We sell to libraries, town halls and hospitals, and they keep asking for a guide robot with a portrait touchscreen: something with a face that drives up to visitors, shows notices, talks, and leads people to the right counter. I want one in our catalogue, mid-priced, at about 100 a year. Indoor use only, on floors that get mopped.

It has to turn on the spot in a 700 mm lane between queue barriers, stay under 1.6 m tall so staff can see over it, and weigh no more than 85 kg for the van ramp. Walking pace is 1 m/s, for eight hours on a charge. It must manage 1:12 ramps and bevelled door mats up to 8 mm thick. The screen should be at least 19 inches, and everything people touch should sit between 350 and 1,100 mm up, so wheelchair users can reach it. The head should look a quarter turn to either side within a second and a half. It parks itself on our charging dock, which has two sprung contacts 70 mm apart and 120 mm off the floor.

Safety matters most, because children and old people will be around it. On the level it must stop within half a metre from full speed, and never drive over a stair edge. If it touches a leg or a foot, it must stop before the push passes 100 N. None of that may depend on the main computer. It needs a red stop button that takes a 250 N blow, and staff must still be able to push the robot aside when it's stopped or flat. Someone leaning on it with 100 N at a height of one metre mustn't tip it over.

The designer's answer:

**Turning between the barriers**

The 700 mm lane settles the plan first. With the drive axle 200 mm behind the middle of a 560 mm body, the nose would swing at 480 mm and need a 960 mm lane. So I put two driven wheels on the centre line, with casters in front and behind. The body is nearly round, 560 by 560 mm, and sweeps about 590 mm.

Four casters and two rigid drive wheels would not work on a ramp. The caster wheels touch the floor 193 mm ahead of the axle and 204 mm behind it. At the foot of a 1:12 ramp the floor under the axle drops 193 × 204 / 397 / 12 = 8.3 mm below the line between them, and rigid wheels would hang. Each drive wheel therefore sits on its own swing arm with 10 mm of travel each way. A spring halfway along, squeezed from 92 to 80 mm, gives 322 N. With the wheel's own weight that puts about 201 N on each tyre. At 133 N the robot would need 0.61 m to stop on a wet floor. The arm is long, 130 mm from pivot to axle, and its pivot is low, so drive torque hardly lifts the body. A rubber buffer bears after about 1 mm of upward movement. It lets the tyres, 210 mm out, resist a sideways push.

The pieces add up to about 74 kg without the leads, so I load the running gear with 726 N. A 1:12 ramp asks 726 / 12 = 60 N, or 60 × 0.0825 / 2 = 2.5 Nm per wheel. A 6.5 inch hub motor gives 5 Nm rated and 12 Nm peak, and needs no gearbox, belt or chain. At 1 m/s it turns at 116 rpm. The tyres need a friction of 60 / 402 = 0.15 on the ramp.

**Staying upright**

Toppling decides the base. Forward, the robot tips over its front casters: with the centre of gravity near 360 mm and a lean of 3.5 degrees, 726 × (0.193 − 0.022) = 124 Nm. Just after reversing, the rear casters trail the other way and touch the floor only 174 mm behind the axle, which leaves 726 × (0.174 − 0.022) = 110 Nm backward. The base plate is 10 mm steel, about 13 kg. In aluminium it would save 8 kg in the one place where mass helps, and leave about 97 Nm backward, short of the 100 Nm asked. I keep the steel. The battery sits low in a tray on it.

Above the base plate, five ribs carry a 6 mm aluminium deck, and two 30 by 60 mm profile pillars rise from the deck to the neck plate. Plates are laser cut and tapped, which suits 100 robots a year because nothing needs tooling. Cross pins in the pillars set the heights of the shelf, the shoulder plate and the screen carrier, so nobody measures for those. Swing arms and forks are milled, since their bores must line up.

**Screen and reach**

A bought 21.5 inch monitor stands on end with its centre 737 mm up. Its glass runs from 506 to 968 mm, and the call button's centre is at 466 mm. A vertical screen would be poor for a standing visitor: from 0.8 m away, eyes at 1.6 m look down on it at 47 degrees. Leaning it back 14 degrees brings that to 33. The black panel in front is curved, so a printed bezel behind it gives the foam seal a flat face.

**Stopping without the computer**

A rubber strip round the base would guard one height only. Instead the whole lower skirt is the bumper. Its two halves are screwed to two folded carriers and float as one ring on six rubber bobbins, with 5 mm of room. Pushed in, the ring presses a safety edge on the rim of the deck or the base plate. A steel toe guard hangs from the ring round each drive wheel, 25 mm off the floor. I estimate 20 to 50 N to trip the skirt and 75 N at the wing of a toe guard.

For stairs, two distance sensors look down at 30 degrees through the lidar slot. From 338 mm up they meet the floor 585 mm ahead of their lenses, which is 620 mm ahead of the casters. Cliff sensors under the base are for creeping and reversing onto the dock.

The safety edges, the stop button and a contact on the sensor board all open one safety relay. That cuts the motor torque and closes spring-applied brakes, without the computer. The brakes give 2 × 8 / 0.0825 = 194 N, more than a smooth floor will hold. Braking also takes some load off the tyres, since the arms' pivots lie 130 mm ahead of the axle and 47.5 mm up: at a friction of 0.5, 201 / (1 + 0.5 × 47.5 / 130) = 170 N stays on each. Together they then hold 170 N, so 74 kg stops from 1 m/s in 0.22 m, plus 0.1 m for the reaction. Down a 1:12 ramp the slope takes 60 N of that, so the computer holds the robot to 0.5 m/s there. It then stops in 0.13 m, or 0.24 m at a friction of 0.3.

The stop button stands upright on a pod behind the shoulders, 200 mm behind the axle and nearly over the rear casters, so a blow goes into the floor. A second button lifts the brakes from a small cell of its own, and works with the main battery flat.

**A head on a narrow neck**

A servo on the neck's axis would block the cables. I set it beside the axis, driving a hollow shaft through 36 and 54 tooth gears. Its 1.2 Nm becomes 1.8 Nm, or about 1.7 after losses. Taking the head as 3 kg at a radius of 0.1 m, reaching 90 degrees a second in 0.2 s needs 0.03 × 7.9 = 0.24 Nm. The rest covers seals and cable twist. Two 25 by 42 mm ball bearings stand 61 mm apart. A 100 N shove at 1.3 m loads the upper one with about 450 N, against a static rating of over 4,000 N. A pin in a curved slot stops the head at 90 degrees each way, so the two cables through the 16 mm bore can't wind up.

**Covers, power and wiring**

Injection tools for shells this size won't pay back at 100 a year. The large covers are vacuum-formed ABS, 4 mm thick, with routed edges. Formed parts scatter, so the body's seams are 1 mm and most of its M4 screws pass 5.5 mm holes. The lugs, pads and mounts behind the covers are printed in PA12, because they must follow curved walls.

The battery holds 25.2 V × 60 Ah = 1,512 Wh. Eight hours at 135 W take 1,080 Wh. Its power leads and the motors' cables stay below the shelf. The main switch and the charging socket sit on a folded 4 mm plate on the deck and reach out through holes in the rear shell, so a plug's push goes into the deck. Leads that go higher pass through grommets or openings in the plates.

Assembly runs upward: base plate, casters and drive modules, then the deck with its pillars, the battery, the upper electronics, screen and neck, then covers and head. For a battery change, the rear skirt and hatch come off, the dock block swings aside on its leads, the gate behind the battery is unscrewed, and the pack slides out to the back.

**The brief, line by line**

- Lane of 700 mm: met, about 590 mm swept. Height: met, 1,392 mm.
- Mass: met on estimate, about 74 kg and the leads; to be weighed.
- 1 m/s: met on the level; 0.5 m/s down ramps. Eight hours: met on the estimated 135 W, with 29 % left in a new battery. Once it has aged to 80 %, it still holds 25.2 × 60 × 0.8 = 1,210 Wh, for nearly 9 hours; 50 Ah would then last only about 7.5. The electronics' ratings alone make about 109 W; the drive, brakes, sound and converter losses have to be added up, since an aged battery allows only 151 W.
- Ramps and mats: the 10 mm of travel covers the ramp's 8.3 mm or a mat's 8 mm. At a crest or a mat's edge the buffers stiffen and the robot may rock from one caster pair to the other. To be tested.
- Screen: met, 21.5 inches. Reach: met, from the charging socket's lower rim at 353 mm to the stop button at about 1,000 mm. The main switch and the charging socket, which staff use, are centred 367 mm up at the back; on the dock block they would sit at 164 mm, too low.
- Head: met, about 1.2 s for a quarter turn.
- Dock contacts: met, 70 mm apart, centred 120 mm up.
- Stopping: met by calculation, 0.32 m at a friction of 0.5. At 0.3, likely on a wet floor, braking leaves 181 N on each tyre, and the two hold 2 × 181 × 0.3 = 109 N, for 0.44 m. Below a friction of 0.25 it misses; to be tested on polished and wet floors. Slipperier ones need stiffer arm springs. Stair edges: seen 620 mm ahead; to be tested. Missed down a wet ramp if the computer fails to hold the 0.5 m/s: from 1 m/s, 109 − 60 = 49 N stops 74 kg in 74 / (2 × 49) + 0.1 = 0.86 m. The sensor board needs a tilt sensor and a wheel speed signal of its own, to open the relay when the robot goes faster than that downhill. Backward, the one cliff sensor sits in the middle: if the edge lies over 25 degrees askew, a caster reaches it first. Each rear caster needs its own sensor.
- Touch below 100 N: missed at full speed. The bumper trips at an estimated 20 to 75 N, but the robot then rolls on by up to 0.32 m, or 0.44 m in the wet, and the ring gives only 5 mm. Six ultrasonic sensors in the front skirt are there to open the relay before it touches a leg; to be tested. The casters have no guard, and the shell above 330 mm doesn't feel a touch. A safety-rated laser scanner must replace the base lidar, at a higher price and in a wider opening in the deck, and open the relay before contact. It sees only shins, so at full speed its field must reach a foot's length past the stopping way, to spare toes and knees; to be tested. More give in the ring has to be worked out. The casters need toe guards outside the skirt's lower edge, since they swing out past it.
- Leaning, 100 N at 1 m: by calculation 10 % to spare on the level, if the centre of gravity lies over the axle; 14 mm further back uses that up, so its place has to be worked out. To be tested. The worst case is backward, just after reversing: at 74 kg it bears 726 × (0.174 − 0.022) = 110 Nm. Below 67 kg it would fall short, so the weighing matters here too. The casters keep 726 − 402 = 324 N and start to lift earlier, at about 30 to 37 Nm sideways. At head height 85 N already overturns it backward. On a 1:12 ramp it's missed: the centre of gravity shifts 30 mm more, which leaves 726 × (0.174 − 0.052) = 89 Nm. The rear casters must stand at least 16 mm further back.
- Stop button, 250 N: not shown yet. It puts about 62 N on each of the pod's four screws, and pulls at the upper two, as it lands about 25 mm behind them; the shell's give has to be worked out and tested.
- Pushing it aside when stopped or flat: met, for as long as the brake release is held down.
- Mopped floors: the hub motors and cliff sensors need a splash rating, which the parts list lacks.
- Mid price: not costed; the parts list has to be priced, scanner included.

**Open points**

- The safety scanner, more give in the ring, the caster guards, the rear casters' new place and cliff sensors, the splash ratings, and a speed limit on ramps that works without the computer are not in the model that follows, and hold up its release.

design.py (build123d, millimetres) builds the pieces and their assembly, and ends with product, the parts list, where each made piece names the folder of its shop programs. Its other words: bodies: what moves as one, the first standing still; joins: how the copies of a body hold; joints: a tree, each at 0 in the pose drawn; stops: copies that meet at the end of a range; couples: gears, screws, belts and cables; rolls: how it runs on the floor; springs: their two ends; cables: drawn only; order: each copy with the way it comes from, and how far; show: about six seconds of the product at work; along: threaded on before the wire is fixed; bends: pressed aside as the other moves; yearly: how many are made in a year; spec: the ratings, loads, sizes and flows of such a product; drives: what moves each axis. Part 1 of 4:

FILE: design.py
"""Indoor guide robot with a portrait touchscreen. The front is -Y; the origin lies on the floor under the drive axle."""

import functools
import math
from bisect import bisect
from collections import namedtuple
from itertools import accumulate

from build123d import *


# ---------------------------------------------------------------- skin
# Rows: z, half width, y of the front, y of the back, y of the widest line
ROWS = {
    "body": [(20, 241, -236, 236, 0, 2.3), (65, 258, -251, 251, 0, 2.3), (130, 275, -268, 268, 0, 2.3), (220, 280, -278, 278, 0, 2.3),
             (330, 280, -280, 279, 0, 2.3), (390, 278, -268, 276, 0, 2.7), (450, 274, -241, 272, 0, 4.0), (520, 268, -217, 266, 0, 5.8),
             (600, 261, -197, 257, 0, 6.6), (720, 248, -167, 239, 2, 7.0), (840, 231, -137, 213, 5, 7.6), (940, 208, -112, 183, 8, 8.4),
             (1000, 182, -97, 158, 11, 8.0), (1045, 146, -83, 130, 13, 5.5), (1075, 98, -60, 96, 15, 3.0), (1091, 30, -15, 45, 15, 2.3)],
    "head": [(1103, 27, -12, 42, 15, 2.3), (1108, 80, -60, 90, 15, 2.4), (1128, 118, -95, 124, 15, 2.5), (1170, 134, -112, 140, 15, 2.6),
             (1220, 135, -115, 143, 15, 2.6), (1280, 122, -101, 131, 15, 2.6), (1320, 94, -75, 105, 15, 2.5), (1340, 54, -38, 68, 15, 2.4),
             (1346, 21, -6, 36, 15, 2.3)]}
FULLNESS = 2.3  # of the sides and the back: 2 is an ellipse
SECTIONS = {"body": (50, 64), "head": (26, 32)}  # sections of each loft, and points round each
WALL, SEAM, BOND = 4, 1, 0.2  # formed wall, gap between covers, bond line

# ---------------------------------------------------------------- body covers
SKIRT_Z, WAIST_Z = 65, 330
ARCH = [(225, 55, 0), (125, 80, 200)]  # the skirt's edge rises beside the wheels: y, z, corner radius
SLOT_W, SLOT_Z, SLOT_R, SLOT_BACK = 486, 296, 12, -150
PANEL = [(57, 381, 435), (188, 414, 104), (204, 637, 2100), (191, 859, 690), (134, 1060, 170)]  # right half: x, z, corner radius
PANEL_LAP, PANEL_T = 7, 3
FLANK_RISE = 35  # the side panels come off outward and upward at this angle
FLANK = [(-28, 930, 0), (-155, 135, 130), (155, 135, 130), (66, 930, 0)]  # seen along that way
STRIP, STRIP_W = [(-76, 745), (-85, 686), (-96, 616)], 7  # light strip, seen the same way
SCREEN_AT, SCREEN_LEAN, SCREEN_W, SCREEN_H = (0, -149, 737), 14, 268, 476
WINDOW_W, WINDOW_H, WINDOW_R = 276, 480, 6
BEZEL_Z, SEAL_T = -1.5, 5  # the bezel's back, from the glass, squeezes the seal by 30 %
BEZEL_PLAY, BEZEL_RIB = 1, (3.5, 10)  # round the monitor
CAMERA_UP, CAMERA_WINDOW = 287, (98, 34, 5)  # along the screen from its middle
RIM_W, RIM_TOP = 4, 12  # the raised rim of that window; its top from the plane of the glass
LENS_X, LENS_D, LENS_SINK, LENS_SINK_Z = 78, (12, 15), 5, 10
BUTTON_Z, BUTTON_HOLE = 466, 24.5
MIC_Z, MIC_PITCH, MIC_HOLES = 1077, 5, (1.5, 2.5, 3.5, 2.5, 1.5)
MIC, MIC_PORT, MIC_SEAL_T = (32, 11, 6), (24, 4.5), 2
SONAR_Z, SONAR_TURNS, SONAR_D = (205, 241), (-130, -90, -50), 20
REAR_SONAR_TURNS = (110, 70)
HATCH_W, HATCH_H, HATCH_R, HATCH_Z = 280, 460, 50, 625
VENT_L, VENT_W, VENT_X, VENT_PITCH, VENT_COUNT, VENT_Z = 70, 5, 48, 12, 6, (500, 750)
POD_W, POD_BACK, POD_Z, POD_R, POD_SLOT, POD_SLOT_Z = 160, 230, (885, 975), 25, (110, 22, 8), 915
POD_SCREW_Z, POD_SCREW_TURNS, POD_POST_D = (905, 950), (108, 72), 12
STOP_Y, RESET_X, RESET_D = 200, 42, 16
DOCK_W, DOCK_H, DOCK_PLAY = 158, 90, 2
COVER_HOLE = 5.5  # for M4, with room for the scatter of formed covers and for their growth when warm
LUG_L, LUG_W, LUG_H, LUG_CROWN, LUG_REACH, LUG_BOND = 30, 24, 20, 90, 22, 0.12
LUG_LIP, LUG_EAR = (13, 3), (66, 18)  # a lip's reach from the wall and its height; the ear of the plate that it bears on
TAB, TAB_CROWN = (24, 30, 6), 70
SEAM_CROWN, SEAM_SCREW, SEAM_RIB = 530, 16, (0.9, 18, 2)  # pads behind the upright seams, each with a rib that sets the gap
WAIST_PAD, WAIST_SCREW_Z, WAIST_RIB, WAIST_FOOT, WAIST_HOLE = (90, 44, 12), 345, 4, (238, 264, 60), (249, 15)  # the foot: from x, to x, width

# ---------------------------------------------------------------- bumper
# Both skirts, screwed to two carriers, are one ring that floats on six rubber bobbins. Pushed anywhere, it presses a safety edge on a plate's rim.
# That takes 20 to 50 N on a skirt, and 75 N on the wing of a toe guard.
FLOAT, EDGE_GAP, EDGE_T, EDGE_H, EDGE_END = 5, 2, 8, 6, 96  # the ring's travel; the lower edges end at that y
BOBBIN_D, BOBBIN_H, BOBBIN_STUD, BOBBIN_LOW, BOBBIN_HIGH = 15, 30, 10, (220, 106), 230
POST_X, POST_T, POST_TOP_W, POST_FOOT = 247, 3, 56, 22  # a carrier's upright, from its inner face; the width of a foot
SKIRT_PAD, SKIRT_SCREW_Z, SKIRT_PAD_PITCH, SKIRT_PAD_X = (46, 22), (105, 236), 14, (POST_X, POST_X + POST_T)  # the lower pad, the upper one
TOE_T, TOE_Z, TOE_WING, TOE_TONGUE = 3, (25, 70), (186, 97), (60, 184)  # the toe guard: x and y of a wing's end; width and top of its tongue
TOE_SCREW_Z, TOE_SCREW_PITCH, TOE_NOTCH = 164, (40, 22), (230, 68, 47)  # its lower corners are cut back to this x, y and z

# ---------------------------------------------------------------- head
NECK_Y, NECK_D, NECK_GAP = 15, 72, 3
HEAD_SEAM, HEAD_GAP = 0.6, 0.5  # between its halves; round the collar and the lidar
VISOR = [(33, 1124, 180), (93, 1145, 42), (95, 1212, 260), (72, 1313, 83)]  # right half: x, z, corner radius
VISOR_LEDGE, FACE_FRAME_T, FACE_POST_D, FACE_PAD_D, EYE_T = 7, 6, 16, 30, 2
EYE_X, EYE_Z, EYE = 30, 1217, (45, 40, 17)
EAR_D, EAR_Z, EAR_RIM, EAR_TOP = 90, 1202, 133, 138
EAR_PLATE, EAR_CROWN, EAR_SCREW_AT = (56, 40, 11), 200, (16, 11)
PEG_HOLES, PEG_CLEAR, PEG_SPAN, PEG_BARB, PEG_W, PEG_SPLIT = [(-15, -11), (-15, 11)], 12, 8, 0.7, 6, 3.2
FACE_Y, FACE_SCREW_X, FACE_SCREW_Z, HEAD_FRAME_T = -50, 90, (1175, 1255), 6
EYE_BACK = -66
TOP_LIDAR_D, TOP_LIDAR_Z, TOP_LIDAR_H, TOP_LIDAR_BAND = 75, 1320, 72, (20, 61)
TOP_LIDAR_HOLES = (60, 20)

# ---------------------------------------------------------------- standards
SIDES, HANDS = (-1, 1), {1: "right", 2: "left"}
PITCH = {2.5: 0.45, 3: 0.5, 4: 0.7, 5: 0.8, 6: 1.0, 8: 1.25}
TAP_DRILL = {2.5: 2.05, 3: 2.5, 4: 3.3, 5: 4.2, 6: 5.0, 8: 6.8}
CLEAR = {2.5: 2.9, 3: 3.4, 4: 4.5, 5: 5.5, 6: 6.6, 8: 9}
CAP_HEAD = {2.5: (4.5, 2), 3: (5.5, 2.5), 4: (7, 3), 5: (8.5, 4), 6: (10, 5), 8: (13, 6)}  # ISO 4762: head, key
BUTTON_HEAD = {4: (7.6, 2.5), 5: (9.5, 3), 6: (10.5, 4)}  # ISO 7380: head, key
STOP_NUT = {4: (7, 3.2, 5), 10: (16, 8.4, 11.4)}  # ISO 10511: across flats, height of the hexagon, height
WASHER = (9, 4.3, 0.8)  # ISO 7089 M4
SUNK_HEAD = 8.96  # ISO 10642 M4
CLINCH = {4: (5.4, 7.9, 2)}  # self-clinching nut: hole, body, height
INSERT_D, INSERT_L, MOUNT_INSERT = 5, 8, (6, 10)  # M4 heat-set insert; thread and length of the larger one
PANEL_HOLE, NOTCH_W, NOTCH_H = 22.3, 3.2, 1.8  # IEC 60947-5-1 operators, and the notch that keeps them from turning

# ---------------------------------------------------------------- frame
PLATE, SHEET = 6, 2
BASE_Z, BASE_T, LINER_T = 96, 10, 3
BASE_TOP, DECK_TOP = BASE_Z + BASE_T, SLOT_Z - LINER_T
DECK_Z, SHELF_Z, SHOULDER_Z, NECK_PLATE_Z = DECK_TOP - PLATE, 440, 830, 1005
SHELF_TOP, NECK_PLATE_TOP = SHELF_Z + PLATE, NECK_PLATE_Z + PLATE
BASE_RIM, DECK_RIM = BASE_Z + EDGE_H / 2, DECK_Z + EDGE_H / 2
RIB_T, RIB_H, RIB_THREAD = 10, DECK_Z - BASE_TOP, 12
LONG_RIB, LONG_RIB_X, LONG_RIB_SCREWS, RIB_POST = 260, 115, (-110, -50, 50, 110), 14
SHORT_RIB, SHORT_RIB_AT, SHORT_RIB_SCREWS = 56, (160, 135), (-18, 18)
PILLAR_W, PILLAR_D, PILLAR_X, PILLAR_L, PILLAR_THREAD = 30, 60, 75, NECK_PLATE_Z - DECK_TOP, 18  # 30 series profile, slot 8
SLOT_LIP, GUSSET, GUSSET_W, GUSSET_T, GUSSET_HOLE = 2.2, 28, 24, 4, 18
# The front cover's mounts: x, y of the back face, the plate under it; the bonded flange's width, height and middle over the plate
MOUNT_SITES = {"shell": (223, -135, SHELF_Z, (40, 90, 0)), "panel": (170, -85, SHOULDER_Z, (36, 100, -5))}
MOUNT, MOUNT_T, MOUNT_FORK, MOUNT_PLAY, MOUNT_LEAD, MOUNT_EAR = (34, 28), 4, 8, 0.3, 3, (-12, 40)
REST_PIN_D, REST_PIN_L = 4, 40  # ISO 8752
GROMMET_D, LEAD_HOLE = 40, 16
GRIP_HOLES, GRIP_AT = {3: (0, -4.5), 4: (3.6, 2), 5: (-3.6, 2)}, (30, -15)  # a cable grip's holes, by diameter; the grips beside the neck's
CLIP_Y, CLIP_REACH, CLIP_DROP = (140, 50, -40), 8, 2.5
BOARD_PLATE, BOARD_PLATE_Z, BOARD_PLATE_PITCH = (230, 210), 675, 180
MONITOR_RIM, MONITOR_R, MONITOR_T, VESA = 10, 14, 30, 100  # VESA MIS-D
CARRIER_SPAN, CARRIER_SCREW_Z = (-120, 250), (620, 760, 920)
DEPTH_CAMERA_PITCH, CAMERA_PITCH, PLUG, PLUG_DOWN = 45, 14, (12, 22, 11), 5  # the depth camera's angled USB-C plug
FAN, FAN_T, FAN_PITCH, FAN_Y, GUARD_T = 80, 25, 71.5, 207, 3
DUCT_Y, DUCT_CELL, DUCT_WALL, FILTER_Y, FILTER_T = 226, 82, 3, 240, 8
SPEAKER, SPEAKER_PITCH, SPEAKER_X, MOUTH, MOUTH_SEAL_T, MOUTH_GAP = (64, 44, 60), 78, 165, (54, 16, 6), 3, 2
LIDAR_Y, LIDAR_Z, LIDAR_W, LIDAR_PITCH, RISER_PITCH = -215, 266, 50, 36, 92
LINER_HOLES = ((52, -215), (165, -172))
FLOOR_LENS, FLOOR_DIP, FLOOR_SENSOR, FLOOR_SCREW_AT = (93, -228, 338), 30, (20, 20, 36), (14, 28)  # they see the floor 620 ahead of the casters
HANGER_LEG = [(-144, 441, 0), (-144, 415, 20), (-200, 336, 6), (-226, 336, 3), (-226, 352, 6), (-184, 415, 20), (-184, 441, 0)]  # y, z, corner radius
HANGER_SCREW = (70, -152)
BATTERY, BATTERY_Y, STRAP_HOLES, TRAY_HOLES, PAD_T, PAD_FITTED = (170, 250, 150), 50, (200, 36), (194, 166), 12, 8
TRAY_LIP_H, BATTERY_PLAY, GATE_Z, GATE_H, GATE_PAD = 20, 1, 59, 50, (150, 46)
DOCK_Y, DOCK_LEDGE, DOCK_X, DOCK_SCREW = (215, 256, 270), 22, 35, (66, 232)  # y: inner end, face, nose
SWITCH_AT, SWITCH_HOLE = (34, 263, 367), 32  # x, y of the switch plate's face, z; the holes in the rear shell
SWITCH_PLATE, SWITCH_SCREW = (66, 240), (60, 247)  # its half width and the inner end of its foot; x, y
DOCK_WALL, DOCK_FOOT, CONTACT_W, CONTACT_T, SOCKET_D, DRIVER_HOLE = 4, 6, 40, 1.5, 20, 12
FLANGE_T, STANDOFF_H, PCB_T = 3, 10, 1.6

# ---------------------------------------------------------------- running gear
WHEEL_D, WHEEL_W, TRACK = 165, 46, 420  # 6.5 inch hub motors
FRONT_CASTER, CASTER_D, CASTER_W = (92, -208), 60, 30
REAR_CASTER, TRAIL, CASTER_H = (135, 189), 15, 80
STEM_D, STEM_L, STEM_PITCH, STEM_HOLE, STEM_SEAT = 10, 40, 1.5, 10.5, 30
AXLE_D, AXLE_FLATS = 16, 14
ARM_X, ARM_W, ARM_H, ARM_NOSE, ARM_TAIL = 155, 32, 25, 26, 190  # along the arm from its pivot
ARM_AXLE, AXLE_RISE, CAP_HOLES, CAP_L, CAP_T = 130, 35, (18, 26), 42, 10  # a long arm on a low pivot: the drive hardly jacks the body up
ARM_SPRING, SPRING_D, SPRING_WIRE, SPRING_L, SPRING_SEAT, ARM_BUFFER = 65, 25, 4, 80, 3, 175
ARM_RANGE = [-4.5, 4.5]  # between the two ends of the fork's web, 10 each way at the wheel
SPRING_COILS, SPRING_FREE = 10.5, 92  # 322 N as fitted: each tyre carries 201 N, and 134 N alone in a dip of 10; the casters keep 324 N
BUFFER_D, BUFFER_H = 25, 35  # it bears after 1 mm, so the near tyre takes a push from the side
PIN_D, PIN_PLAY, BUSH_D, PIN_GROOVE = 10, 0.04, 12, (8, 1.05)  # groove to DIN 6799
FORK_W, FORK_GAP, FORK_Y, FORK_WEB, FORK_HOLE_X, FORK_HOLE_Y = 54, 34.3, (-27, 25), 14.5, 22, (-17, 17)
PIVOT_Z, BOSS_TOP = WHEEL_D / 2 - AXLE_RISE, AXLE_RISE + AXLE_D / 2 - 0.5
SPRING_Z = PIVOT_Z + ARM_H / 2 - SPRING_SEAT
TOWER_DEPTH, TOWER_PCD, TOWER_FLANGE_T = SPRING_Z + SPRING_L - BASE_TOP, 45, 5
TOWER_SPIGOT_D, TOWER_SPIGOT_L = 33, 14  # it enters the base plate before the spring is touched
WHEEL_BAY, AXLE_BAY = (184, 188), (100, 68)  # in the base plate: x of the inner edge, length
CLIFF_Y, CLIFF_PITCH = 236, 36

# ---------------------------------------------------------------- neck
SHAFT_D, SHAFT_BORE, BEARING_D, BEARING_W = 25, 16, 42, 9  # bearing 6905
INNER_LAND, OUTER_LAND = 30, 37
HOUSING_TOP, BEARING_Z, HOUSING_PILOT, HOUSING_PCD, CAP_PCD = 1090, 1020, 48, 75, 53
SHAFT_TOP, SHAFT_END, SHAFT_FLANGE_T, SPIGOT_D, SPIGOT_L, HEAD_PCD = 1106, 977, 8, 22, 12, 36
SHAFT_THREAD, SHAFT_PITCH = 10, 1.5  # M25 x 1.5 for a GUK self-locking nut
COLLAR_T, COLLAR_H, COLLAR_BORE, STOP_PLATE_T = 5, 36, 68, 3
HEAD_FOOT_Z = SHAFT_TOP + STOP_PLATE_T + COLLAR_T
MODULE, GEAR_TEETH, PINION_TEETH, BACKLASH = 1.5, 54, 36, 0.1
GEAR_Z, GEAR_W, GEAR_H, PINION_Z, PINION_W, PINION_H = 988, 12, 17, 988, 13, 19
SERVO_Y = NECK_Y + MODULE * (GEAR_TEETH + PINION_TEETH) / 2
SERVO_HOLES, HORN_PCD, SERVO_LEAD = [(x, y) for x in (-8, 36) for y in (-17, 17)], 22, (-50, 70)
KEY, KEY_L, KEY_Z, KEY_SEAT = 4, 10, 998, 10  # DIN 6885, a small size for the hollow shaft; the seat's floor from the axis
STOP_PIN_D, STOP_PIN_SEAT, STOP_PIN_L, STOP_PIN_DEPTH, PAN = 6, 6.02, 35, 17, 90

# ---------------------------------------------------------------- boards: size, holes, and sockets by what they feed
POWER_PITCH = 7.2  # XT60
POWER_BOARD, POWER_HOLES = (180, 90), [(x, y) for x in (-85, 0, 85) for y in (-40, 40)]
POWER_SOCKETS = {name: (20 * k - 70, -24) for k, name in enumerate(["charge", "socket", "dock", "battery", "19 V", "12 V", "safety", "drive"])}
SENSE_SOCKET = (-33, -38)
SENSOR_BOARD, SENSOR_HOLES = (190, 80), [(x, y) for x in (-90, 90) for y in (-35, 35)] + [(0, 18)]
SENSOR_SOCKETS = {
    **{name: (14 * k - 70, -32) for k, name in enumerate(["floor 1", "sonar 1", "sonar 2", "sonar 3", "cliff 1", "cliff 2",
                                                          "sonar 4", "sonar 5", "sonar 6", "button", "floor 2"])},
    **{name: (20 * k - 50, 32) for k, name in enumerate(["router", "fan 1", "supply", "screen", "fan 2", "amplifier"])},
    "strip 1": (-80, 14), "stop": (-57, 14), "servo": (-40, 14), "eyes": (-20, 14), "link": (24, 14), "strip 2": (58, 14),
    "sense": (-82, -2), "sonar 7": (-82, -16), "battery": (82, 4), "beacon": (82, -7), "sonar 8": (82, -18), "permit": (-69, -19)}
EYE_BOARD, EYE_HOLES, EYE_SOCKET = (136, 70), [(x, y) for x in (-62, 62) for y in (-29, 29)], (0, -28)


# ================================================================ sculpted skins
UP = (Align.CENTER, Align.CENTER, Align.MIN)
DOWN = (Align.CENTER, Align.CENTER, Align.MAX)
FAR = 700  # beyond every cover
SCREEN = Plane(SCREEN_AT, (1, 0, 0), Vector(0, -1, 0).rotate(Axis.X, -SCREEN_LEAN))
FLANK_VIEW = Plane((0, 0, 0), (0, 1, 0), Vector(1, 0, 0).rotate(Axis.Y, -FLANK_RISE))


@functools.cache
def fair(name):
    """A function of 0 to 1 that runs through a skin's rows as a natural cubic spline."""
    rows = ROWS[name]
    steps = [math.hypot(b[0] - a[0], max(abs(v - u) for u, v in zip(a[1:4], b[1:4]))) for a, b in zip(rows, rows[1:])]
    knots, bends = [0, *accumulate(steps)], [[0.0] * len(r) for r in rows]
    for _ in range(40):
        for k, (g, h) in enumerate(zip(steps, steps[1:]), 1):
            bends[k] = [(6 * ((c - b) / h - (b - a) / g) - g * p - h * q) / (2 * (g + h))
                        for a, b, c, p, q in zip(*rows[k - 1:k + 2], bends[k - 1], bends[k + 1])]

    def row(share):
        k = min(max(bisect(knots, share * knots[-1]) - 1, 0), len(steps) - 1)
        t = (share * knots[-1] - knots[k]) / steps[k]
        return [a + (b - a) * t - steps[k] ** 2 * t * (1 - t) * ((2 - t) * p + (1 + t) * q) / 6
                for a, b, p, q in zip(rows[k], rows[k + 1], bends[k], bends[k + 1])]
    return row


def spot(row, turn):
    """The point of a section at that turn from +X."""
    z, half, front, back, mid, full = row
    u, v = math.cos(math.radians(turn)), math.sin(math.radians(turn))
    power, reach = full if v < 0 else FULLNESS, 1.0
    for _ in range(8):
        a, b = abs(reach * u) ** power, abs(reach * v) ** FULLNESS
        reach -= reach * (a + b - 1) / (power * a + FULLNESS * b)
    return Vector(half * reach * u, mid + (mid - front if v < 0 else back - mid) * reach * v, z)


def surface(name, share, turn, inset):
    """A point that far under a skin, and the way out there."""
    row = fair(name)
    here = row(share)
    around, upward = spot(here, turn + 0.01) - spot(here, turn - 0.01), spot(row(share + 1e-4), turn) - spot(row(share - 1e-4), turn)
    out = around.cross(upward).normalized()
    return spot(here, turn) - out * inset, out


@functools.cache
def skin(name, inset=0):
    """The body or the head as one solid, that far under its outside."""
    (count, points), wires = SECTIONS[name], []
    for i in range(count + 1):
        ring = [surface(name, i / count, 90 + 360 * k / points, inset)[0] for k in range(points)]
        if i in (0, count):
            ring = [Vector(p.X, p.Y, ring[0].Z) for p in ring]
        wires.append(Wire([Edge.make_spline(ring, periodic=True, parameters=list(range(points + 1)))]))
    return Solid.make_loft(wires)


@functools.cache
def hull(name, inset, wall):
    """A wall of even thickness, whose outside lies that far under the skin."""
    solids = skin(name, inset), skin(name, inset + wall)
    sides = [solid.faces().sort_by(SortBy.AREA)[-1] for solid in solids]
    caps = [solid.faces().filter_by(GeomType.PLANE).sort_by(Axis.Z) for solid in solids]
    return Solid(Shell([*sides, *[Face.make_surface_from_curves(a.edge(), b.edge()) for a, b in zip(*caps)]]))


def on_body(z, turn, inset=0, name="body"):
    """The plane that touches the body or the head at that height and turn: Z points out, Y upward."""
    low, high = 0, 1
    for _ in range(30):
        share = (low + high) / 2
        low, high = (share, high) if surface(name, share, turn, inset)[0].Z < z else (low, share)
    point, out = surface(name, low, turn, inset)
    return Plane(point, Vector(0, 0, 1).cross(out), out)


def rounded(corners, grow=0):
    """An outline of straights and tangent arcs, from corners (x, y, radius)."""
    with BuildSketch() as outline:
        Polygon(*[c[:2] for c in corners], align=None)
        for x, y, radius in corners:
            if radius:
                fillet(outline.vertices().sort_by_distance((x, y, 0))[0], radius)
        if grow:
            offset(amount=grow, kind=Kind.INTERSECTION)
    return outline.sketch


def both_halves(half):
    return [*half, *[(-x, y, radius) for x, y, radius in reversed(half)]]


def oblong(width, height, radius, x=0, y=0):
    with BuildSketch() as outline:
        with Locations((x, y)):
            RectangleRounded(width, height, radius)
    return outline.sketch


def block(x, y, z):
    """The box between those pairs of coordinates."""
    return Solid.make_box(*(abs(b - a) for a, b in (x, y, z)), Plane((min(x), min(y), min(z))))


# ================================================================ where things sit
FLIP = Rot(180, 0, 0)


def grid(width, depth):
    """The corners of a rectangle about the origin; two places if one size is 0."""
    return sorted({(u * width / 2, v * depth / 2) for u in SIDES for v in SIDES})


def circle_of(pcd, count, start=0):
    return [tuple(Vector(pcd / 2, 0).rotate(Axis.Z, start + 360 * k / count))[:2] for k in range(count)]


def pattern(places, points, z=0, turn=Location()):
    """Those points at height z on each of the places."""
    return [at * Pos(x, y, z) * turn for at in (places if isinstance(places, list) else [places]) for x, y in points]


def facing(point, way, x_way=(1, 0, 0)):
    return Plane(point, x_way, way).location


def lifted(places, z, turn=Location()):
    return pattern(places, [(0, 0)], z, turn)


# Running gear
CASTERS = [Pos(side * x, y) for side in SIDES for x, y in (FRONT_CASTER, REAR_CASTER)]
CASTER_WHEELS = pattern(CASTERS, [(0, TRAIL)], CASTER_D / 2, Rot(0, 90, 0))
PIVOTS = [Pos(side * ARM_X, -ARM_AXLE, PIVOT_Z) for side in SIDES]
WHEELS = [facing((side * TRACK / 2, 0, WHEEL_D / 2), (side, 0, 0), (0, 1, 0)) for side in SIDES]
BUSHES = [at * facing((side * ARM_W / 2, 0, 0), (side, 0, 0), (0, 1, 0)) for at in PIVOTS for side in SIDES]
PINS = [at * facing((side * FORK_W / 2, 0, 0), (-side, 0, 0), (0, 0, 1)) for at, side in zip(PIVOTS, SIDES)]
CLIPS = lifted(PINS, FORK_W + 0.2)
AXLE_CAPS = pattern(PIVOTS, [(0, ARM_AXLE)], AXLE_RISE + AXLE_D / 2)
AXLE_SCREWS = pattern(AXLE_CAPS, grid(*CAP_HOLES), CAP_T)
FORK_HOLES = [(side * FORK_HOLE_X, y) for side in SIDES for y in FORK_HOLE_Y]
FORK_SCREWS = pattern(PIVOTS, FORK_HOLES, BASE_TOP - PIVOT_Z)
SPRINGS = pattern(PIVOTS, [(0, ARM_SPRING)], SPRING_Z - PIVOT_Z)
TOWERS = lifted(SPRINGS, BASE_TOP - SPRING_Z)
TOWERS[1] *= Rot(0, 0, 180)
TOWER_SCREWS = pattern(TOWERS, circle_of(TOWER_PCD, 3), TOWER_FLANGE_T)
BUFFERS = pattern(PIVOTS, [(0, ARM_BUFFER)], BASE_Z - PIVOT_Z)
CLIFFS = [Pos(0, side * CLIFF_Y, BASE_Z) * FLIP for side in SIDES]
CLIFF_SCREWS = pattern(CLIFFS, grid(CLIFF_PITCH, 0), FLANGE_T)

# Lower frame
LONG_RIBS = [Pos(side * LONG_RIB_X, 0, BASE_TOP) * Rot(0, 0, 90) for side in SIDES]
TRAY_LIP = (BATTERY[1] + SHEET) / 2
SHORT_RIBS = [Pos(0, BATTERY_Y - TRAY_LIP - (SHEET + RIB_T) / 2 - 0.3, BASE_TOP),  # it backs the battery tray's lip
              *[Pos(side * SHORT_RIB_AT[0], SHORT_RIB_AT[1], BASE_TOP) for side in SIDES]]
RIB_FEET = pattern(LONG_RIBS, [(x, 0) for x in LONG_RIB_SCREWS]) + pattern(SHORT_RIBS, [(x, 0) for x in SHORT_RIB_SCREWS])
RIB_SCREWS, DECK_SCREWS = lifted(RIB_FEET, -BASE_T, FLIP), lifted(RIB_FEET, RIB_H + PLATE)
GATE = facing((0, LONG_RIB / 2, BASE_TOP + GATE_Z), (0, 1, 0))
GATE_REACH = BATTERY_Y + (BATTERY[1] - LONG_RIB) / 2 + PAD_FITTED
GATE_SCREWS = pattern(GATE, grid(2 * LONG_RIB_X, 0), SHEET)
TRAY = Pos(0, BATTERY_Y, BASE_TOP)
STRAP_STUDS, TRAY_SCREWS = pattern(TRAY, grid(*STRAP_HOLES)), pattern(TRAY, grid(*TRAY_HOLES), SHEET)
STRAP_NUTS = lifted(STRAP_STUDS, 2 * SHEET)
DOCK = Pos(0, 0, BASE_TOP)
DOCK_HOLES = [(side * DOCK_SCREW[0], DOCK_SCREW[1]) for side in SIDES]
CONTACT_HOLES = [(side * DOCK_X, DOCK_SCREW[1]) for side in SIDES]
DOCK_WASHERS, CONTACTS = pattern(DOCK, DOCK_HOLES, DOCK_FOOT), pattern(DOCK, CONTACT_HOLES, DOCK_LEDGE)
DOCK_SCREWS, CONTACT_SCREWS = lifted(DOCK_WASHERS, WASHER[2]), lifted(CONTACTS, CONTACT_T)
MAIN_SWITCH, CHARGE_SOCKET = (facing((side * SWITCH_AT[0], *SWITCH_AT[1:]), (0, 1, 0)) for side in SIDES)
SWITCH_PLATE_SCREWS = [Pos(side * SWITCH_SCREW[0], SWITCH_SCREW[1], DECK_TOP + DOCK_WALL) for side in SIDES]
LIDAR = Pos(0, LIDAR_Y, LIDAR_Z)
LIDAR_SCREWS = pattern(LIDAR, grid(LIDAR_PITCH, 0), -SHEET, FLIP)
RISER_WASHERS = pattern(LIDAR, grid(RISER_PITCH, 30), DECK_Z - LIDAR_Z - SHEET, FLIP)
RISER_SCREWS = lifted(RISER_WASHERS, WASHER[2])
LINER = Pos(0, 0, SLOT_Z)
LINER_SCREWS = pattern(LINER, [(side * x, y) for side in SIDES for x, y in LINER_HOLES])
SONARS = [on_body(z, turn).location for turn in SONAR_TURNS for z in SONAR_Z]
REAR_SONARS, BEACON = [on_body(SONAR_Z[0], turn).location for turn in REAR_SONAR_TURNS], on_body(SONAR_Z[1], 90).location
SLEEVES = [*SONARS, *REAR_SONARS, BEACON]
MOUTHS = [facing((side * SPEAKER_X, SLOT_BACK + LINER_T, (SLOT_Z + WAIST_Z) / 2), (0, 1, 0)) for side in SIDES]
SPEAKERS = [Pos(side * SPEAKER_X, SLOT_BACK + LINER_T + MOUTH_GAP + SPEAKER[1] / 2, DECK_TOP) for side in SIDES]
SPEAKER_SCREWS = pattern(SPEAKERS, grid(SPEAKER_PITCH, 0), FLANGE_T)
FLOOR_SENSORS = [facing((side * FLOOR_LENS[0], *FLOOR_LENS[1:]), Vector(0, -1, 0).rotate(Axis.X, FLOOR_DIP)) for side in SIDES]
FLOOR_THREADS = [facing((side * FLOOR_SENSOR[0] / 2, 0, -depth), (side, 0, 0), (0, 1, 0)) for side in SIDES for depth in FLOOR_SCREW_AT]
FLOOR_SCREWS = lifted([FLOOR_SENSORS[k // 2] * at for k, at in enumerate(FLOOR_THREADS)], SHEET)
HANGER = Pos(0, 0, SHELF_Z)
HANGER_SCREWS = pattern(HANGER, [(side * HANGER_SCREW[0], HANGER_SCREW[1]) for side in SIDES], -SHEET, FLIP)

BOARD_PLATE_AT = facing((0, NECK_Y + PILLAR_D / 2, BOARD_PLATE_Z), (0, 1, 0))
CASES = {
    "Motor driver": (Pos(0, -183, BASE_TOP), (120, 90, 30), (136, 48)),
    "Fuse holder": (Pos(45, 211, DECK_TOP), (50, 26, 24), (66, 0)),
    "Brake reserve": (Pos(-48, 204, DECK_TOP), (60, 40, 40), (76, 0)),
    "Contactor": (Pos(160, 80, DECK_TOP), (44, 44, 55), (60, 0)),
    "Safety relay": (Pos(160, -10, DECK_TOP), (100, 45, 60), (116, 0)),
    "Converter 24 V": (Pos(175, -68, DECK_TOP), (50, 40, 22), (66, 0)),
    "Converter 19 V": (Pos(-178, 65, DECK_TOP), (60, 74, 32), (76, 0)),
    "Converter 12 V": (Pos(-178, -45, DECK_TOP), (60, 74, 32), (76, 0)),
    "Inertial unit": (Pos(0, -50, DECK_TOP), (36, 36, 16), (52, 0)),
    "Router": (Pos(-165, 20, SHELF_TOP), (84, 100, 26), (100, 0)),
    "Amplifier": (Pos(165, 20, SHELF_TOP), (70, 80, 26), (86, 0)),
    "Computer": (BOARD_PLATE_AT * Pos(0, 0, PLATE), (190, 130, 55), (206, 100))}
CASE_SCREWS = {name: pattern(at, grid(*pitch), FLANGE_T) for name, (at, _, pitch) in CASES.items()}
DECK_CASES = [name for name, (at, *_) in CASES.items() if at.position.Z == DECK_TOP]

# Cable ways, by plate
GROMMETS = {name: [Pos(side * x, y, z) for side in SIDES] for name, x, y, z in [
    ("deck rear", 140, 172, DECK_Z), ("deck front", 25, -122, DECK_Z), ("shelf front", 25, -122, SHELF_Z), ("shelf middle", 28, 20, SHELF_Z)]}
BASE_GROMMETS, EDGE_LEAD = [Pos(side * 60, -108, BASE_Z) for side in SIDES], (205, 34)
GRIPS = [*[Pos(x, y, SHOULDER_Z + PLATE) * Rot(0, 0, turn) for x, y, turn in ((-GRIP_AT[0], GRIP_AT[1], -120), (*GRIP_AT, 120), (0, NECK_Y, 0))],
         Pos(0, NECK_Y, SHAFT_TOP + SPIGOT_L)]
CABLE_CLIPS = [Pos(0, y, BASE_Z) * FLIP for y in CLIP_Y]
CABLE_CLIP_SCREWS = pattern(CABLE_CLIPS, [(CLIP_REACH, 0)], SHEET)

# Upper frame. A gusset's X runs out from the pillar and its Z away from the plate.
PILLARS = [Pos(side * PILLAR_X, NECK_Y, DECK_TOP) for side in SIDES]
PILLAR_CORES = grid(0, PILLAR_D - PILLAR_W)
PILLAR_SCREWS, NECK_PLATE_SCREWS = pattern(PILLARS, PILLAR_CORES, -PLATE, FLIP), pattern(PILLARS, PILLAR_CORES, PILLAR_L + PLATE)
PILLAR_OUT, SLOT_Y = PILLAR_X + PILLAR_W / 2, [NECK_Y + y for _, y in PILLAR_CORES]
REST_PINS = [facing((side * (PILLAR_X - PILLAR_W / 2), NECK_Y, z - REST_PIN_D / 2), (side, 0, 0), (0, 1, 0))
             for z in (SHELF_Z, SHOULDER_Z) for side in SIDES]  # they set the heights of the shelf, the shoulder plate and the screen carrier
GUSSETS = [
    *[facing((side * PILLAR_X, NECK_Y + way * PILLAR_D / 2, z), (0, 0, up), (0, way, 0))
      for z, up in ((DECK_TOP, 1), (SHELF_Z, -1)) for side in SIDES for way in SIDES],
    *[facing((side * PILLAR_X, NECK_Y + PILLAR_D / 2, SHOULDER_Z), (0, 0, -1), (0, 1, 0)) for side in SIDES],
    *[facing((side * PILLAR_OUT, SLOT_Y[1], SHOULDER_Z), (0, 0, -1), (side, 0, 0)) for side in SIDES]]
MOUNTS = {name: [facing((side * x, y, z + PLATE), (0, 0, 1), (0, 1, 0)) for side in SIDES] for name, (x, y, z, _) in MOUNT_SITES.items()}
MOUNT_GUSSETS = MOUNTS["shell"] + MOUNTS["panel"]
MOUNT_INSERTS = lifted(MOUNT_GUSSETS, GUSSET_HOLE, Rot(0, 90, 0))
MOUNT_SCREWS = lifted(MOUNT_INSERTS, GUSSET_T)
GUSSET_PLATE_SCREWS = pattern(GUSSETS + MOUNT_GUSSETS, [(GUSSET_HOLE, 0)], GUSSET_T)
GUSSET_SLOT_SCREWS = pattern(GUSSETS, [(GUSSET_T, 0)], GUSSET_HOLE, Rot(0, 90, 0))
BOARD_PLATE_SCREWS = pattern(BOARD_PLATE_AT, grid(2 * PILLAR_X, BOARD_PLATE_PITCH), PLATE, Rot(0, 0, 90))
CARRIER_SCREWS = [facing((side * (PILLAR_OUT + SHEET), SLOT_Y[0], z), (side, 0, 0), (0, 0, 1)) for z in CARRIER_SCREW_Z for side in SIDES]
SLOT_NUTS = lifted(GUSSET_SLOT_SCREWS, -GUSSET_T - SLOT_LIP) + lifted(BOARD_PLATE_SCREWS, -PLATE - SLOT_LIP) + lifted(CARRIER_SCREWS, -SHEET - SLOT_LIP)
FANS = [facing((side * VENT_X, FAN_Y, VENT_Z[0]), (0, 1, 0)) for side in SIDES]
FAN_SCREWS, FAN_NUTS = pattern(FANS, grid(FAN_PITCH, FAN_PITCH), FAN_T + GUARD_T), pattern(FANS, grid(FAN_PITCH, FAN_PITCH), -SHEET, FLIP)
FAN_BRACKET = Pos(0, FAN_Y, SHELF_TOP)
FAN_BRACKET_SCREWS = pattern(FAN_BRACKET, [(-70, -18), (70, -18)], SHEET)

# Screen and cameras, from the face of the carrier
CARRIER = SCREEN.location * Pos(0, 0, -MONITOR_T)
DEPTH_CAMERA, MICROPHONE = CARRIER * Pos(0, CAMERA_UP), on_body(MIC_Z, -90).offset(-WALL - MIC_SEAL_T).location
CAMERAS = [CARRIER * Pos(side * LENS_X, CAMERA_UP) for side in SIDES]
MONITOR_SCREWS = pattern(CARRIER, grid(VESA, VESA), -SHEET, FLIP)
SENSOR_SCREWS = pattern(DEPTH_CAMERA, grid(DEPTH_CAMERA_PITCH, 0), -SHEET, FLIP)
CAMERA_SCREWS = pattern(CAMERAS, grid(0, CAMERA_PITCH), -SHEET, FLIP)
BUTTON = on_body(BUTTON_Z, -90).offset(-WALL - BOND).location
LENSES = pattern(SCREEN.location, [(side * LENS_X, CAMERA_UP) for side in SIDES], LENS_SINK_Z)

# The stop button stands upright on a pod behind the shoulders, over the rear casters, so that a blow on it goes into the floor
STOP_BUTTON = Pos(0, STOP_Y, POD_Z[1])
POD_BUTTONS = pattern(STOP_BUTTON, grid(2 * RESET_X, 0))  # brake release, reset
POD_POSTS = [on_body(z, turn).location for turn in POD_SCREW_TURNS for z in POD_SCREW_Z]
POD_INSERTS, POD_SCREWS = lifted(POD_POSTS, BOND, FLIP), lifted(POD_POSTS, -WALL - 0.05, FLIP)

# Neck and head
NECK, SERVO = Pos(0, NECK_Y), Pos(0, SERVO_Y, NECK_PLATE_TOP)
BEARINGS = [NECK * Pos(0, 0, z) for z in (BEARING_Z, HOUSING_TOP - BEARING_W)]
SPACER_L = HOUSING_TOP - BEARING_Z - 2 * BEARING_W
HOUSING_HOLES, CAP_SCREW_HOLES, HEAD_HOLES, STOP_PIN_AT = circle_of(HOUSING_PCD, 4, 45), circle_of(CAP_PCD, 3, -90), circle_of(HEAD_PCD, 4, 45), (0, CAP_PCD / 2)
HOUSING_SCREWS = pattern(NECK, HOUSING_HOLES, NECK_PLATE_TOP + PLATE)
BEARING_CAP_SCREWS = pattern(NECK, CAP_SCREW_HOLES, HOUSING_TOP + SHEET)
HEAD_FOOT_SCREWS = pattern(NECK, HEAD_HOLES, HEAD_FOOT_Z + HEAD_FRAME_T)
SERVO_SCREWS = pattern(SERVO, SERVO_HOLES, -PLATE, FLIP)
PINION = Pos(0, SERVO_Y, PINION_Z)
PINION_SCREWS = pattern(PINION, circle_of(HORN_PCD, 4), -SHEET, FLIP)
TOP_LIDAR = NECK * Pos(0, 0, TOP_LIDAR_Z)
TOP_LIDAR_SCREWS = pattern(TOP_LIDAR, grid(*TOP_LIDAR_HOLES), -HEAD_FRAME_T, FLIP)
FACE_INSERTS = [facing((side * FACE_SCREW_X, FACE_Y, z), (0, 1, 0)) for side in SIDES for z in FACE_SCREW_Z]
FACE_SCREWS = lifted(FACE_INSERTS, HEAD_FRAME_T)
EAR_PLATES = [on_body(EAR_Z, turn, WALL + 0.05, "head").location for turn in (0, 180)]
EAR_PLATES[1] *= Rot(0, 0, 180)
EAR_HOLES = [Pos(0, 0, -EAR_CROWN) * facing((0, 0, 0), (EAR_SCREW_AT[0], side * EAR_SCREW_AT[1], EAR_CROWN), (EAR_CROWN, 0, -EAR_SCREW_AT[0])) * Pos(0, 0, EAR_CROWN)
             for side in SIDES]
EAR_INSERTS, EAR_SCREWS = (lifted([plate * at for plate in EAR_PLATES for at in EAR_HOLES], z) for z in (-BOND, WALL - 0.1))
PEGS = pattern(EAR_PLATES, PEG_HOLES)

# Boards, at their undersides
POWER_AT, SENSOR_AT = Pos(0, 135, DECK_TOP + STANDOFF_H), Pos(0, -57, SHELF_TOP + STANDOFF_H)
EYES_AT = facing((0, FACE_Y - STANDOFF_H, EYE_Z), (0, -1, 0))
EYE_LEAD = EYES_AT * Pos(0, EYE_SOCKET[1] - 22, -STANDOFF_H - HEAD_FRAME_T)
STANDOFFS = {"Power board": pattern(POWER_AT, POWER_HOLES, -STANDOFF_H), "Sensor board": pattern(SENSOR_AT, SENSOR_HOLES, -STANDOFF_H),
             "Eye board": pattern(EYES_AT, EYE_HOLES, -STANDOFF_H)}

# The floating skirt
FLANKS = [Rot(0, 0, 180), Location()]
BOBBINS = pattern(FLANKS, [(BOBBIN_LOW[0], side * BOBBIN_LOW[1]) for side in SIDES], BASE_TOP) + pattern(FLANKS, [(BOBBIN_HIGH, 0)], DECK_Z - BOBBIN_H)
FOOT_SCREWS, BOBBIN_SCREWS, BOBBIN_NUTS = lifted(BOBBINS[:4], BOBBIN_H + POST_T), lifted(BOBBINS[4:], BOBBIN_H + PLATE), lifted(BOBBINS[4:], -POST_T, FLIP)
TOE_SCREWS = pattern([flank * facing((POST_X + POST_T, 0, TOE_SCREW_Z), (1, 0, 0), (0, 1, 0)) for flank in FLANKS], grid(*TOE_SCREW_PITCH))
SKIRT_PAD_INSERTS = pattern([flank * facing((x, 0, z), (-1, 0, 0), (0, 1, 0)) for flank in FLANKS for x, z in zip(SKIRT_PAD_X, SKIRT_SCREW_Z)], grid(SKIRT_PAD_PITCH, 0))
SKIRT_PAD_SCREWS = lifted(SKIRT_PAD_INSERTS, POST_T)


def seam_holes(pad):
    """The two inserts in a seam's pad, one for the front cover and one for the rear."""
    return [pad * Pos(0, 0, -SEAM_CROWN) * Rot(0, side * math.degrees(SEAM_SCREW / SEAM_CROWN), 0) * Pos(0, 0, SEAM_CROWN) for side in SIDES]


*SKIRT_PADS, WAIST_PAD_AT = (on_body(z, 0, WALL + 0.03).location for z in (*SKIRT_SCREW_Z, WAIST_SCREW_Z))
SEAM_HOLES = {name: [flank * at for flank in FLANKS for pad in pads for at in seam_holes(pad)] for name, pads in (("skirt", SKIRT_PADS), ("shell", [WAIST_PAD_AT]))}
SEAM_INSERTS, SEAM_SCREWS = (lifted(SEAM_HOLES["skirt"] + SEAM_HOLES["shell"], z) for z in (-BOND, WALL + 0.1))
WAIST_SCREWS = pattern(FLANKS, [(WAIST_HOLE[0], side * WAIST_HOLE[1]) for side in SIDES], DECK_TOP + PLATE)


def seam_screws(cover, way):
    """Those of the front (way -1) or rear (way 1) skirt or shell, on its outside."""
    return [at for at in lifted(SEAM_HOLES[cover], WALL) if way * at.position.Y > 0]


# Cover lugs on the +X side, each with its twin on the other: cover, plate, turn round the body, lean of the wall there
LUG_SITES = [
    ("rear shell", SHELF_Z, 36, 4), ("rear shell", SHOULDER_Z, 48, 13), ("rear shell", NECK_PLATE_Z, 45, 29),
    ("side panel", SHELF_Z, -12, 4), ("side panel", SHELF_Z, 12, 4), ("side panel", SHOULDER_Z, 5, 9), ("side panel", NECK_PLATE_Z, 8, 29),
    ("hatch", SHELF_Z, 68, 4), ("hatch", SHOULDER_Z, 64, 13)]
Lug = namedtuple("Lug", "cover plate lean at foot pad")
TAB_SITES = [("Front shell", 630, -34), ("Front shell", 950, -36), ("Rear shell", 630, 30)]  # under the seams of the side panels: z, turn
TABS = [on_body(z, t, WALL + LUG_BOND).location for _, z, turn in TAB_SITES for t in (turn, 180 - turn)]


def lug_site(cover, plate, turn, lean):
    """A lug hangs under its plate. `foot` is its insert in that face, `pad` the one toward the cover."""
    wall = on_body(plate - LUG_H / 2, turn, WALL)
    at = facing(wall.origin, (0, 0, 1), (wall.z_dir.X, wall.z_dir.Y, 0))
    return Lug(cover, plate, lean, at, at * Pos(-LUG_REACH, 0, LUG_H / 2), at * Rot(0, 90 - lean, 0))


LUGS = [lug_site(cover, plate, t, lean) for cover, plate, turn, lean in LUG_SITES for t in (turn, 180 - turn)]
LUG_SCREWS, COVER_SCREWS = lifted([lug.foot for lug in LUGS], PLATE), lifted([lug.pad for lug in LUGS], WALL)


def cover_screws(cover, side=0):
    return [at for at, lug in zip(COVER_SCREWS, LUGS) if lug.cover == cover and side * at.position.X >= 0]


# ================================================================ features that many pieces share
def holes(d, places):
    """Round holes in the open sketch, under points or places."""
    with Locations(*[(p.position.X, p.position.Y) if isinstance(p, Location) else p for p in places]):
        Circle(d / 2, mode=Mode.SUBTRACT)


def pierce(d, places, origin=Location(), depth=16):
    """Holes through a wall of the open part, along the Z of each place."""
    with Locations(*[origin.inverse() * at for at in places]):
        Cylinder(d / 2, depth, mode=Mode.SUBTRACT)


def tap(size, depth, places):
    """Blind threads in the open part, drilled three pitches deeper."""
    with Locations(*places):
        Cylinder(size / 2, depth, align=DOWN, mode=Mode.SUBTRACT)
        Cylinder(TAP_DRILL[size] / 2, depth + 3 * PITCH[size], align=DOWN, mode=Mode.SUBTRACT)


def insert_holes(places):
    with Locations(*places):
        Cylinder(INSERT_D / 2, INSERT_L + 1.5, align=DOWN, mode=Mode.SUBTRACT)


def turned(profile):
    """A solid turned about Z from (diameter, z) corners."""
    with BuildPart() as part:
        with BuildSketch(Plane.XZ):
            Polygon(*[(d / 2, z) for d, z in profile], align=None)
        revolve()
    return part.part


def sleeve(outside, bore, length, edge=0):
    with BuildPart() as part:
        Cylinder(outside / 2, length, align=UP)
        Cylinder(bore / 2, length, align=UP, mode=Mode.SUBTRACT)
        if edge:
            chamfer(part.edges().filter_by(GeomType.CIRCLE), edge)
    return part.part


def bent(plane, corners, thickness, ease=1):
    """The section of a folded sheet along a middle line in that plane; the inside radius is `ease` thicknesses."""
    points = [Vector(corner) for corner in corners]
    lefts = [(b - a).normalized().cross(Vector(0, 0, -thickness / 2)) for a, b in zip(points, points[1:])]

    def face(side):
        bends = [(point + (a + b) * side, thickness * (ease if a.cross(b).Z * side > 0 else ease + 1)) for point, a, b in zip(points[1:], lefts, lefts[1:])]
        return [(p.X, p.Y, radius) for p, radius in [(points[0] + lefts[0] * side, 0), *bends, (points[-1] + lefts[-1] * side, 0)]]
    return plane * rounded(face(-1) + face(1)[::-1])


def mirrored(*half):
    return [*[(-x, y) for x, y in reversed(half)], *half]

# ================================================================ formed covers
@functools.cache
def flank_openings():
    """The room of both side panels."""
    with BuildPart() as opening:
        extrude(FLANK_VIEW * rounded(FLANK), 2 * FAR)
        split(bisect_by=Plane.YZ.offset(-SEAM))
    return [opening.part, opening.part.mirror(Plane.YZ)]


def flank_outline():
    """A side panel seen along its way off."""
    return rounded(FLANK, -SEAM)


def neck_outline():
    with BuildSketch() as outline, Locations((0, NECK_Y)):
        Circle(NECK_D / 2 + NECK_GAP)
    return outline.sketch


def arch_outline():
    return rounded(both_halves([(ARCH[0][0], 0, 0), *ARCH]))


def strip_outline(width):
    with BuildSketch() as outline:
        SlotArc(Edge.make_three_point_arc(*STRIP), width)
    return outline.sketch


def slot_outline():
    return oblong(SLOT_W, 2 * (WAIST_Z - SLOT_Z), SLOT_R, y=WAIST_Z)


def hatch_outline(grow=0):
    return oblong(HATCH_W + 2 * grow, HATCH_H + 2 * grow, HATCH_R + grow, y=HATCH_Z)


def dock_outline():
    return oblong(DOCK_W + 2 * (FLOAT + SEAM), DOCK_H + 2 * DOCK_PLAY, 7, y=BASE_TOP + DOCK_H / 2)


def vent_outlines():
    with BuildSketch() as vents:
        with Locations(*[(0, z) for z in VENT_Z]), GridLocations(2 * VENT_X, VENT_PITCH, 2, VENT_COUNT):
            SlotOverall(VENT_L, VENT_W)
    return vents.sketch


def camera_outlines():
    """The depth camera's window and the holes of the two lenses beside it."""
    with BuildSketch() as windows:
        add(oblong(*CAMERA_WINDOW, y=CAMERA_UP))
        for side, d in zip(SIDES, LENS_D):
            with Locations((side * LENS_X, CAMERA_UP)):
                Circle(d / 2)
    return windows.sketch


def mic_holes():
    middle = on_body(MIC_Z, -90).location
    return [(middle * Pos((k - len(MIC_HOLES) // 2) * MIC_PITCH, 0), d) for k, d in enumerate(MIC_HOLES)]


def pod_slot_outline():
    return oblong(*POD_SLOT, y=POD_SLOT_Z)


def make_front_shell():
    with BuildPart() as shell:
        add(hull("body", 0, WALL))
        add(block((-FAR, FAR), (-FAR, -SEAM / 2), (WAIST_Z, 2 * FAR)), mode=Mode.INTERSECT)
        for opening in flank_openings():
            add(opening, mode=Mode.SUBTRACT)
        extrude(Plane.XZ * rounded(both_halves(PANEL)), FAR, mode=Mode.SUBTRACT)
        slot = extrude(FLANK_VIEW.offset(FAR) * strip_outline(STRIP_W), 100, both=True, mode=Mode.PRIVATE)
        add([slot, slot.mirror(Plane.YZ)], mode=Mode.SUBTRACT)
        for at, d in mic_holes():
            with Locations(at):
                Cylinder(d / 2, 4 * WALL, mode=Mode.SUBTRACT)
        pierce(COVER_HOLE, seam_screws("shell", -1))
    return shell.part


def make_rear_shell():
    with BuildPart() as shell:
        add(hull("body", 0, WALL))
        add(block((-FAR, FAR), (SEAM / 2, FAR), (WAIST_Z, 2 * FAR)), mode=Mode.INTERSECT)
        for opening in flank_openings():
            add(opening, mode=Mode.SUBTRACT)
        with BuildSketch(Plane.XZ):
            add([hatch_outline(SEAM), pod_slot_outline()])
        extrude(amount=-FAR, mode=Mode.SUBTRACT)
        pierce(COVER_HOLE, cover_screws("rear shell") + seam_screws("shell", 1))
        pierce(CLEAR[4], POD_POSTS)
        pierce(SWITCH_HOLE, [MAIN_SWITCH, CHARGE_SOCKET], depth=40)
    return shell.part


@functools.cache
def make_left_side_panel():
    """On the robot's own left, which is +X."""
    with BuildPart() as panel:
        add(hull("body", 0, WALL))
        add(block((SEAM / 2, FAR), (-FAR, FAR), (WAIST_Z, 2 * FAR)), mode=Mode.INTERSECT)
        extrude(FLANK_VIEW * flank_outline(), 2 * FAR, mode=Mode.INTERSECT)
        extrude(neck_outline(), 2 * FAR, mode=Mode.SUBTRACT)
        with Locations(*cover_screws("side panel", 1)):
            Cylinder(COVER_HOLE / 2, 4 * WALL, mode=Mode.SUBTRACT)
    return panel.part


def make_right_side_panel():
    with BuildPart() as panel:
        mirror(make_left_side_panel(), Plane.YZ)
    return panel.part


def make_hatch():
    with BuildPart() as hatch:
        add(hull("body", 0, WALL))
        extrude(Plane.XZ * hatch_outline(), -FAR, mode=Mode.INTERSECT)
        extrude(Plane.XZ * vent_outlines(), -FAR, mode=Mode.SUBTRACT)
        with Locations(*cover_screws("hatch")):
            Cylinder(COVER_HOLE / 2, 4 * WALL, mode=Mode.SUBTRACT)
    return hatch.part


def make_front_panel():
    """The black oval, bonded behind the rim of the front shell's opening."""
    with BuildPart() as panel:
        add(hull("body", WALL + BOND, PANEL_T))
        extrude(Plane.XZ * rounded(both_halves(PANEL), PANEL_LAP), FAR, mode=Mode.INTERSECT)
        with BuildSketch(SCREEN):
            RectangleRounded(WINDOW_W, WINDOW_H, WINDOW_R)
            add(camera_outlines())
        extrude(amount=50, both=True, mode=Mode.SUBTRACT)
        with Locations(on_body(BUTTON_Z, -90)):
            Cylinder(BUTTON_HOLE / 2, 8 * WALL, mode=Mode.SUBTRACT)
        for at, d in zip(LENSES, LENS_D):
            with Locations(at):
                Cone((d - LENS_SINK) / 2, (d + LENS_SINK) / 2, LENS_SINK, align=DOWN, mode=Mode.SUBTRACT)
    return panel.part


def make_front_skirt():
    with BuildPart() as skirt:
        add(hull("body", 0, WALL))
        add(block((-FAR, FAR), (-FAR, -SEAM / 2), (SKIRT_Z, WAIST_Z - SEAM)), mode=Mode.INTERSECT)
        extrude(Plane.XZ * slot_outline(), FAR, mode=Mode.SUBTRACT)
        extrude(Plane.YZ * arch_outline(), FAR, both=True, mode=Mode.SUBTRACT)
        with Locations(*SONARS):
            Cylinder(SONAR_D / 2, 4 * WALL, mode=Mode.SUBTRACT)
        pierce(COVER_HOLE, seam_screws("skirt", -1))
    return skirt.part


def make_rear_skirt():
    with BuildPart() as skirt:
        add(hull("body", 0, WALL))
        add(block((-FAR, FAR), (SEAM / 2, FAR), (SKIRT_Z, WAIST_Z - SEAM)), mode=Mode.INTERSECT)
        extrude(Plane.XZ * dock_outline(), -FAR, mode=Mode.SUBTRACT)
        extrude(Plane.YZ * arch_outline(), FAR, both=True, mode=Mode.SUBTRACT)
        pierce(COVER_HOLE, seam_screws("skirt", 1))
        pierce(SONAR_D, [*REAR_SONARS, BEACON])
    return skirt.part


def eye_outlines(grow=0):
    width, height, radius = EYE
    with BuildSketch() as eyes:
        with GridLocations(2 * EYE_X, 0, 2, 1), Locations((0, EYE_Z)):
            RectangleRounded(width + 2 * grow, height + 2 * grow, radius + grow)
    return eyes.sketch


def head_half(way):
    """In the open part: the front (way -1) or rear (way 1) of the head, with its halves of the holes for the collar and the lidar."""
    add(hull("head", 0, WALL))
    add(block((-FAR, FAR), (NECK_Y + way * HEAD_SEAM / 2, way * FAR), (0, 2 * FAR)), mode=Mode.INTERSECT)
    with Locations(NECK * Pos(0, 0, EYE_Z)):
        Cylinder(NECK_D / 2 + HEAD_GAP, 200, align=DOWN, mode=Mode.SUBTRACT)
        Cylinder(TOP_LIDAR_D / 2 + HEAD_GAP, 200, align=UP, mode=Mode.SUBTRACT)


def make_head_front():
    with BuildPart() as shell:
        head_half(-1)
        extrude(Plane.XZ * rounded(both_halves(VISOR), 0.3), FAR, mode=Mode.SUBTRACT)
        pierce(PEG_CLEAR, PEGS)
    return shell.part


def make_head_rear():
    with BuildPart() as shell:
        head_half(1)
        with Locations(*lifted(EAR_SCREWS, 0.5)):
            CounterSinkHole(CLEAR[4] / 2, SUNK_HEAD / 2 + 0.5, 2 * WALL, 90)
    return shell.part


def make_visor():
    with BuildPart() as visor:
        add(hull("head", 0, WALL))
        extrude(Plane.XZ * rounded(both_halves(VISOR)), FAR, mode=Mode.INTERSECT)
        extrude(Plane.XZ * eye_outlines(BOND), FAR, mode=Mode.SUBTRACT)  # the eyes lie flush in the visor, not behind it
    return visor.part


# ================================================================ printed and cut trim
def make_face_frame():
    """Bonded behind the visor's opening, it is the visor's ledge and carries the face on the head frame."""
    with BuildPart() as room:
        add(skin("head", WALL + FACE_FRAME_T))
        with Locations(*FACE_INSERTS):
            Cylinder(FACE_POST_D / 2, 100, align=DOWN, mode=Mode.SUBTRACT)
    with BuildPart() as frame:
        with BuildSketch(Plane.XZ.offset(-FACE_Y)):
            add(rounded(both_halves(VISOR), VISOR_LEDGE))
            add(rounded(both_halves(VISOR), -VISOR_LEDGE), mode=Mode.SUBTRACT)
            with Locations(*[(at.position.X, at.position.Z) for at in FACE_INSERTS]):
                Circle(FACE_PAD_D / 2)
        extrude(amount=100)
        add(skin("head", WALL + LUG_BOND), mode=Mode.INTERSECT)
        add(room.part, mode=Mode.SUBTRACT)
        add(block((-FAR, FAR), (FACE_Y - 14, 0), (0, FACE_SCREW_Z[0] - FACE_PAD_D)), mode=Mode.SUBTRACT)  # blunts the edge at the chin
        insert_holes(FACE_INSERTS)
    return frame.part


def make_ear_plate():
    """Bonded across the head's seam inside its front half; the rear half is screwed to it."""
    with BuildPart() as plate:
        extrude(oblong(*EAR_PLATE[:2], 8), EAR_PLATE[2], both=True)
        with Locations((0, 0, -EAR_CROWN)):
            Sphere(EAR_CROWN, rotation=(90, 0, 0), mode=Mode.INTERSECT)
        insert_holes(EAR_HOLES)
        with Locations(*PEG_HOLES):
            Box(PEG_SPAN, PEG_W + 0.6, 3 * EAR_PLATE[2], mode=Mode.SUBTRACT)
    return plate.part
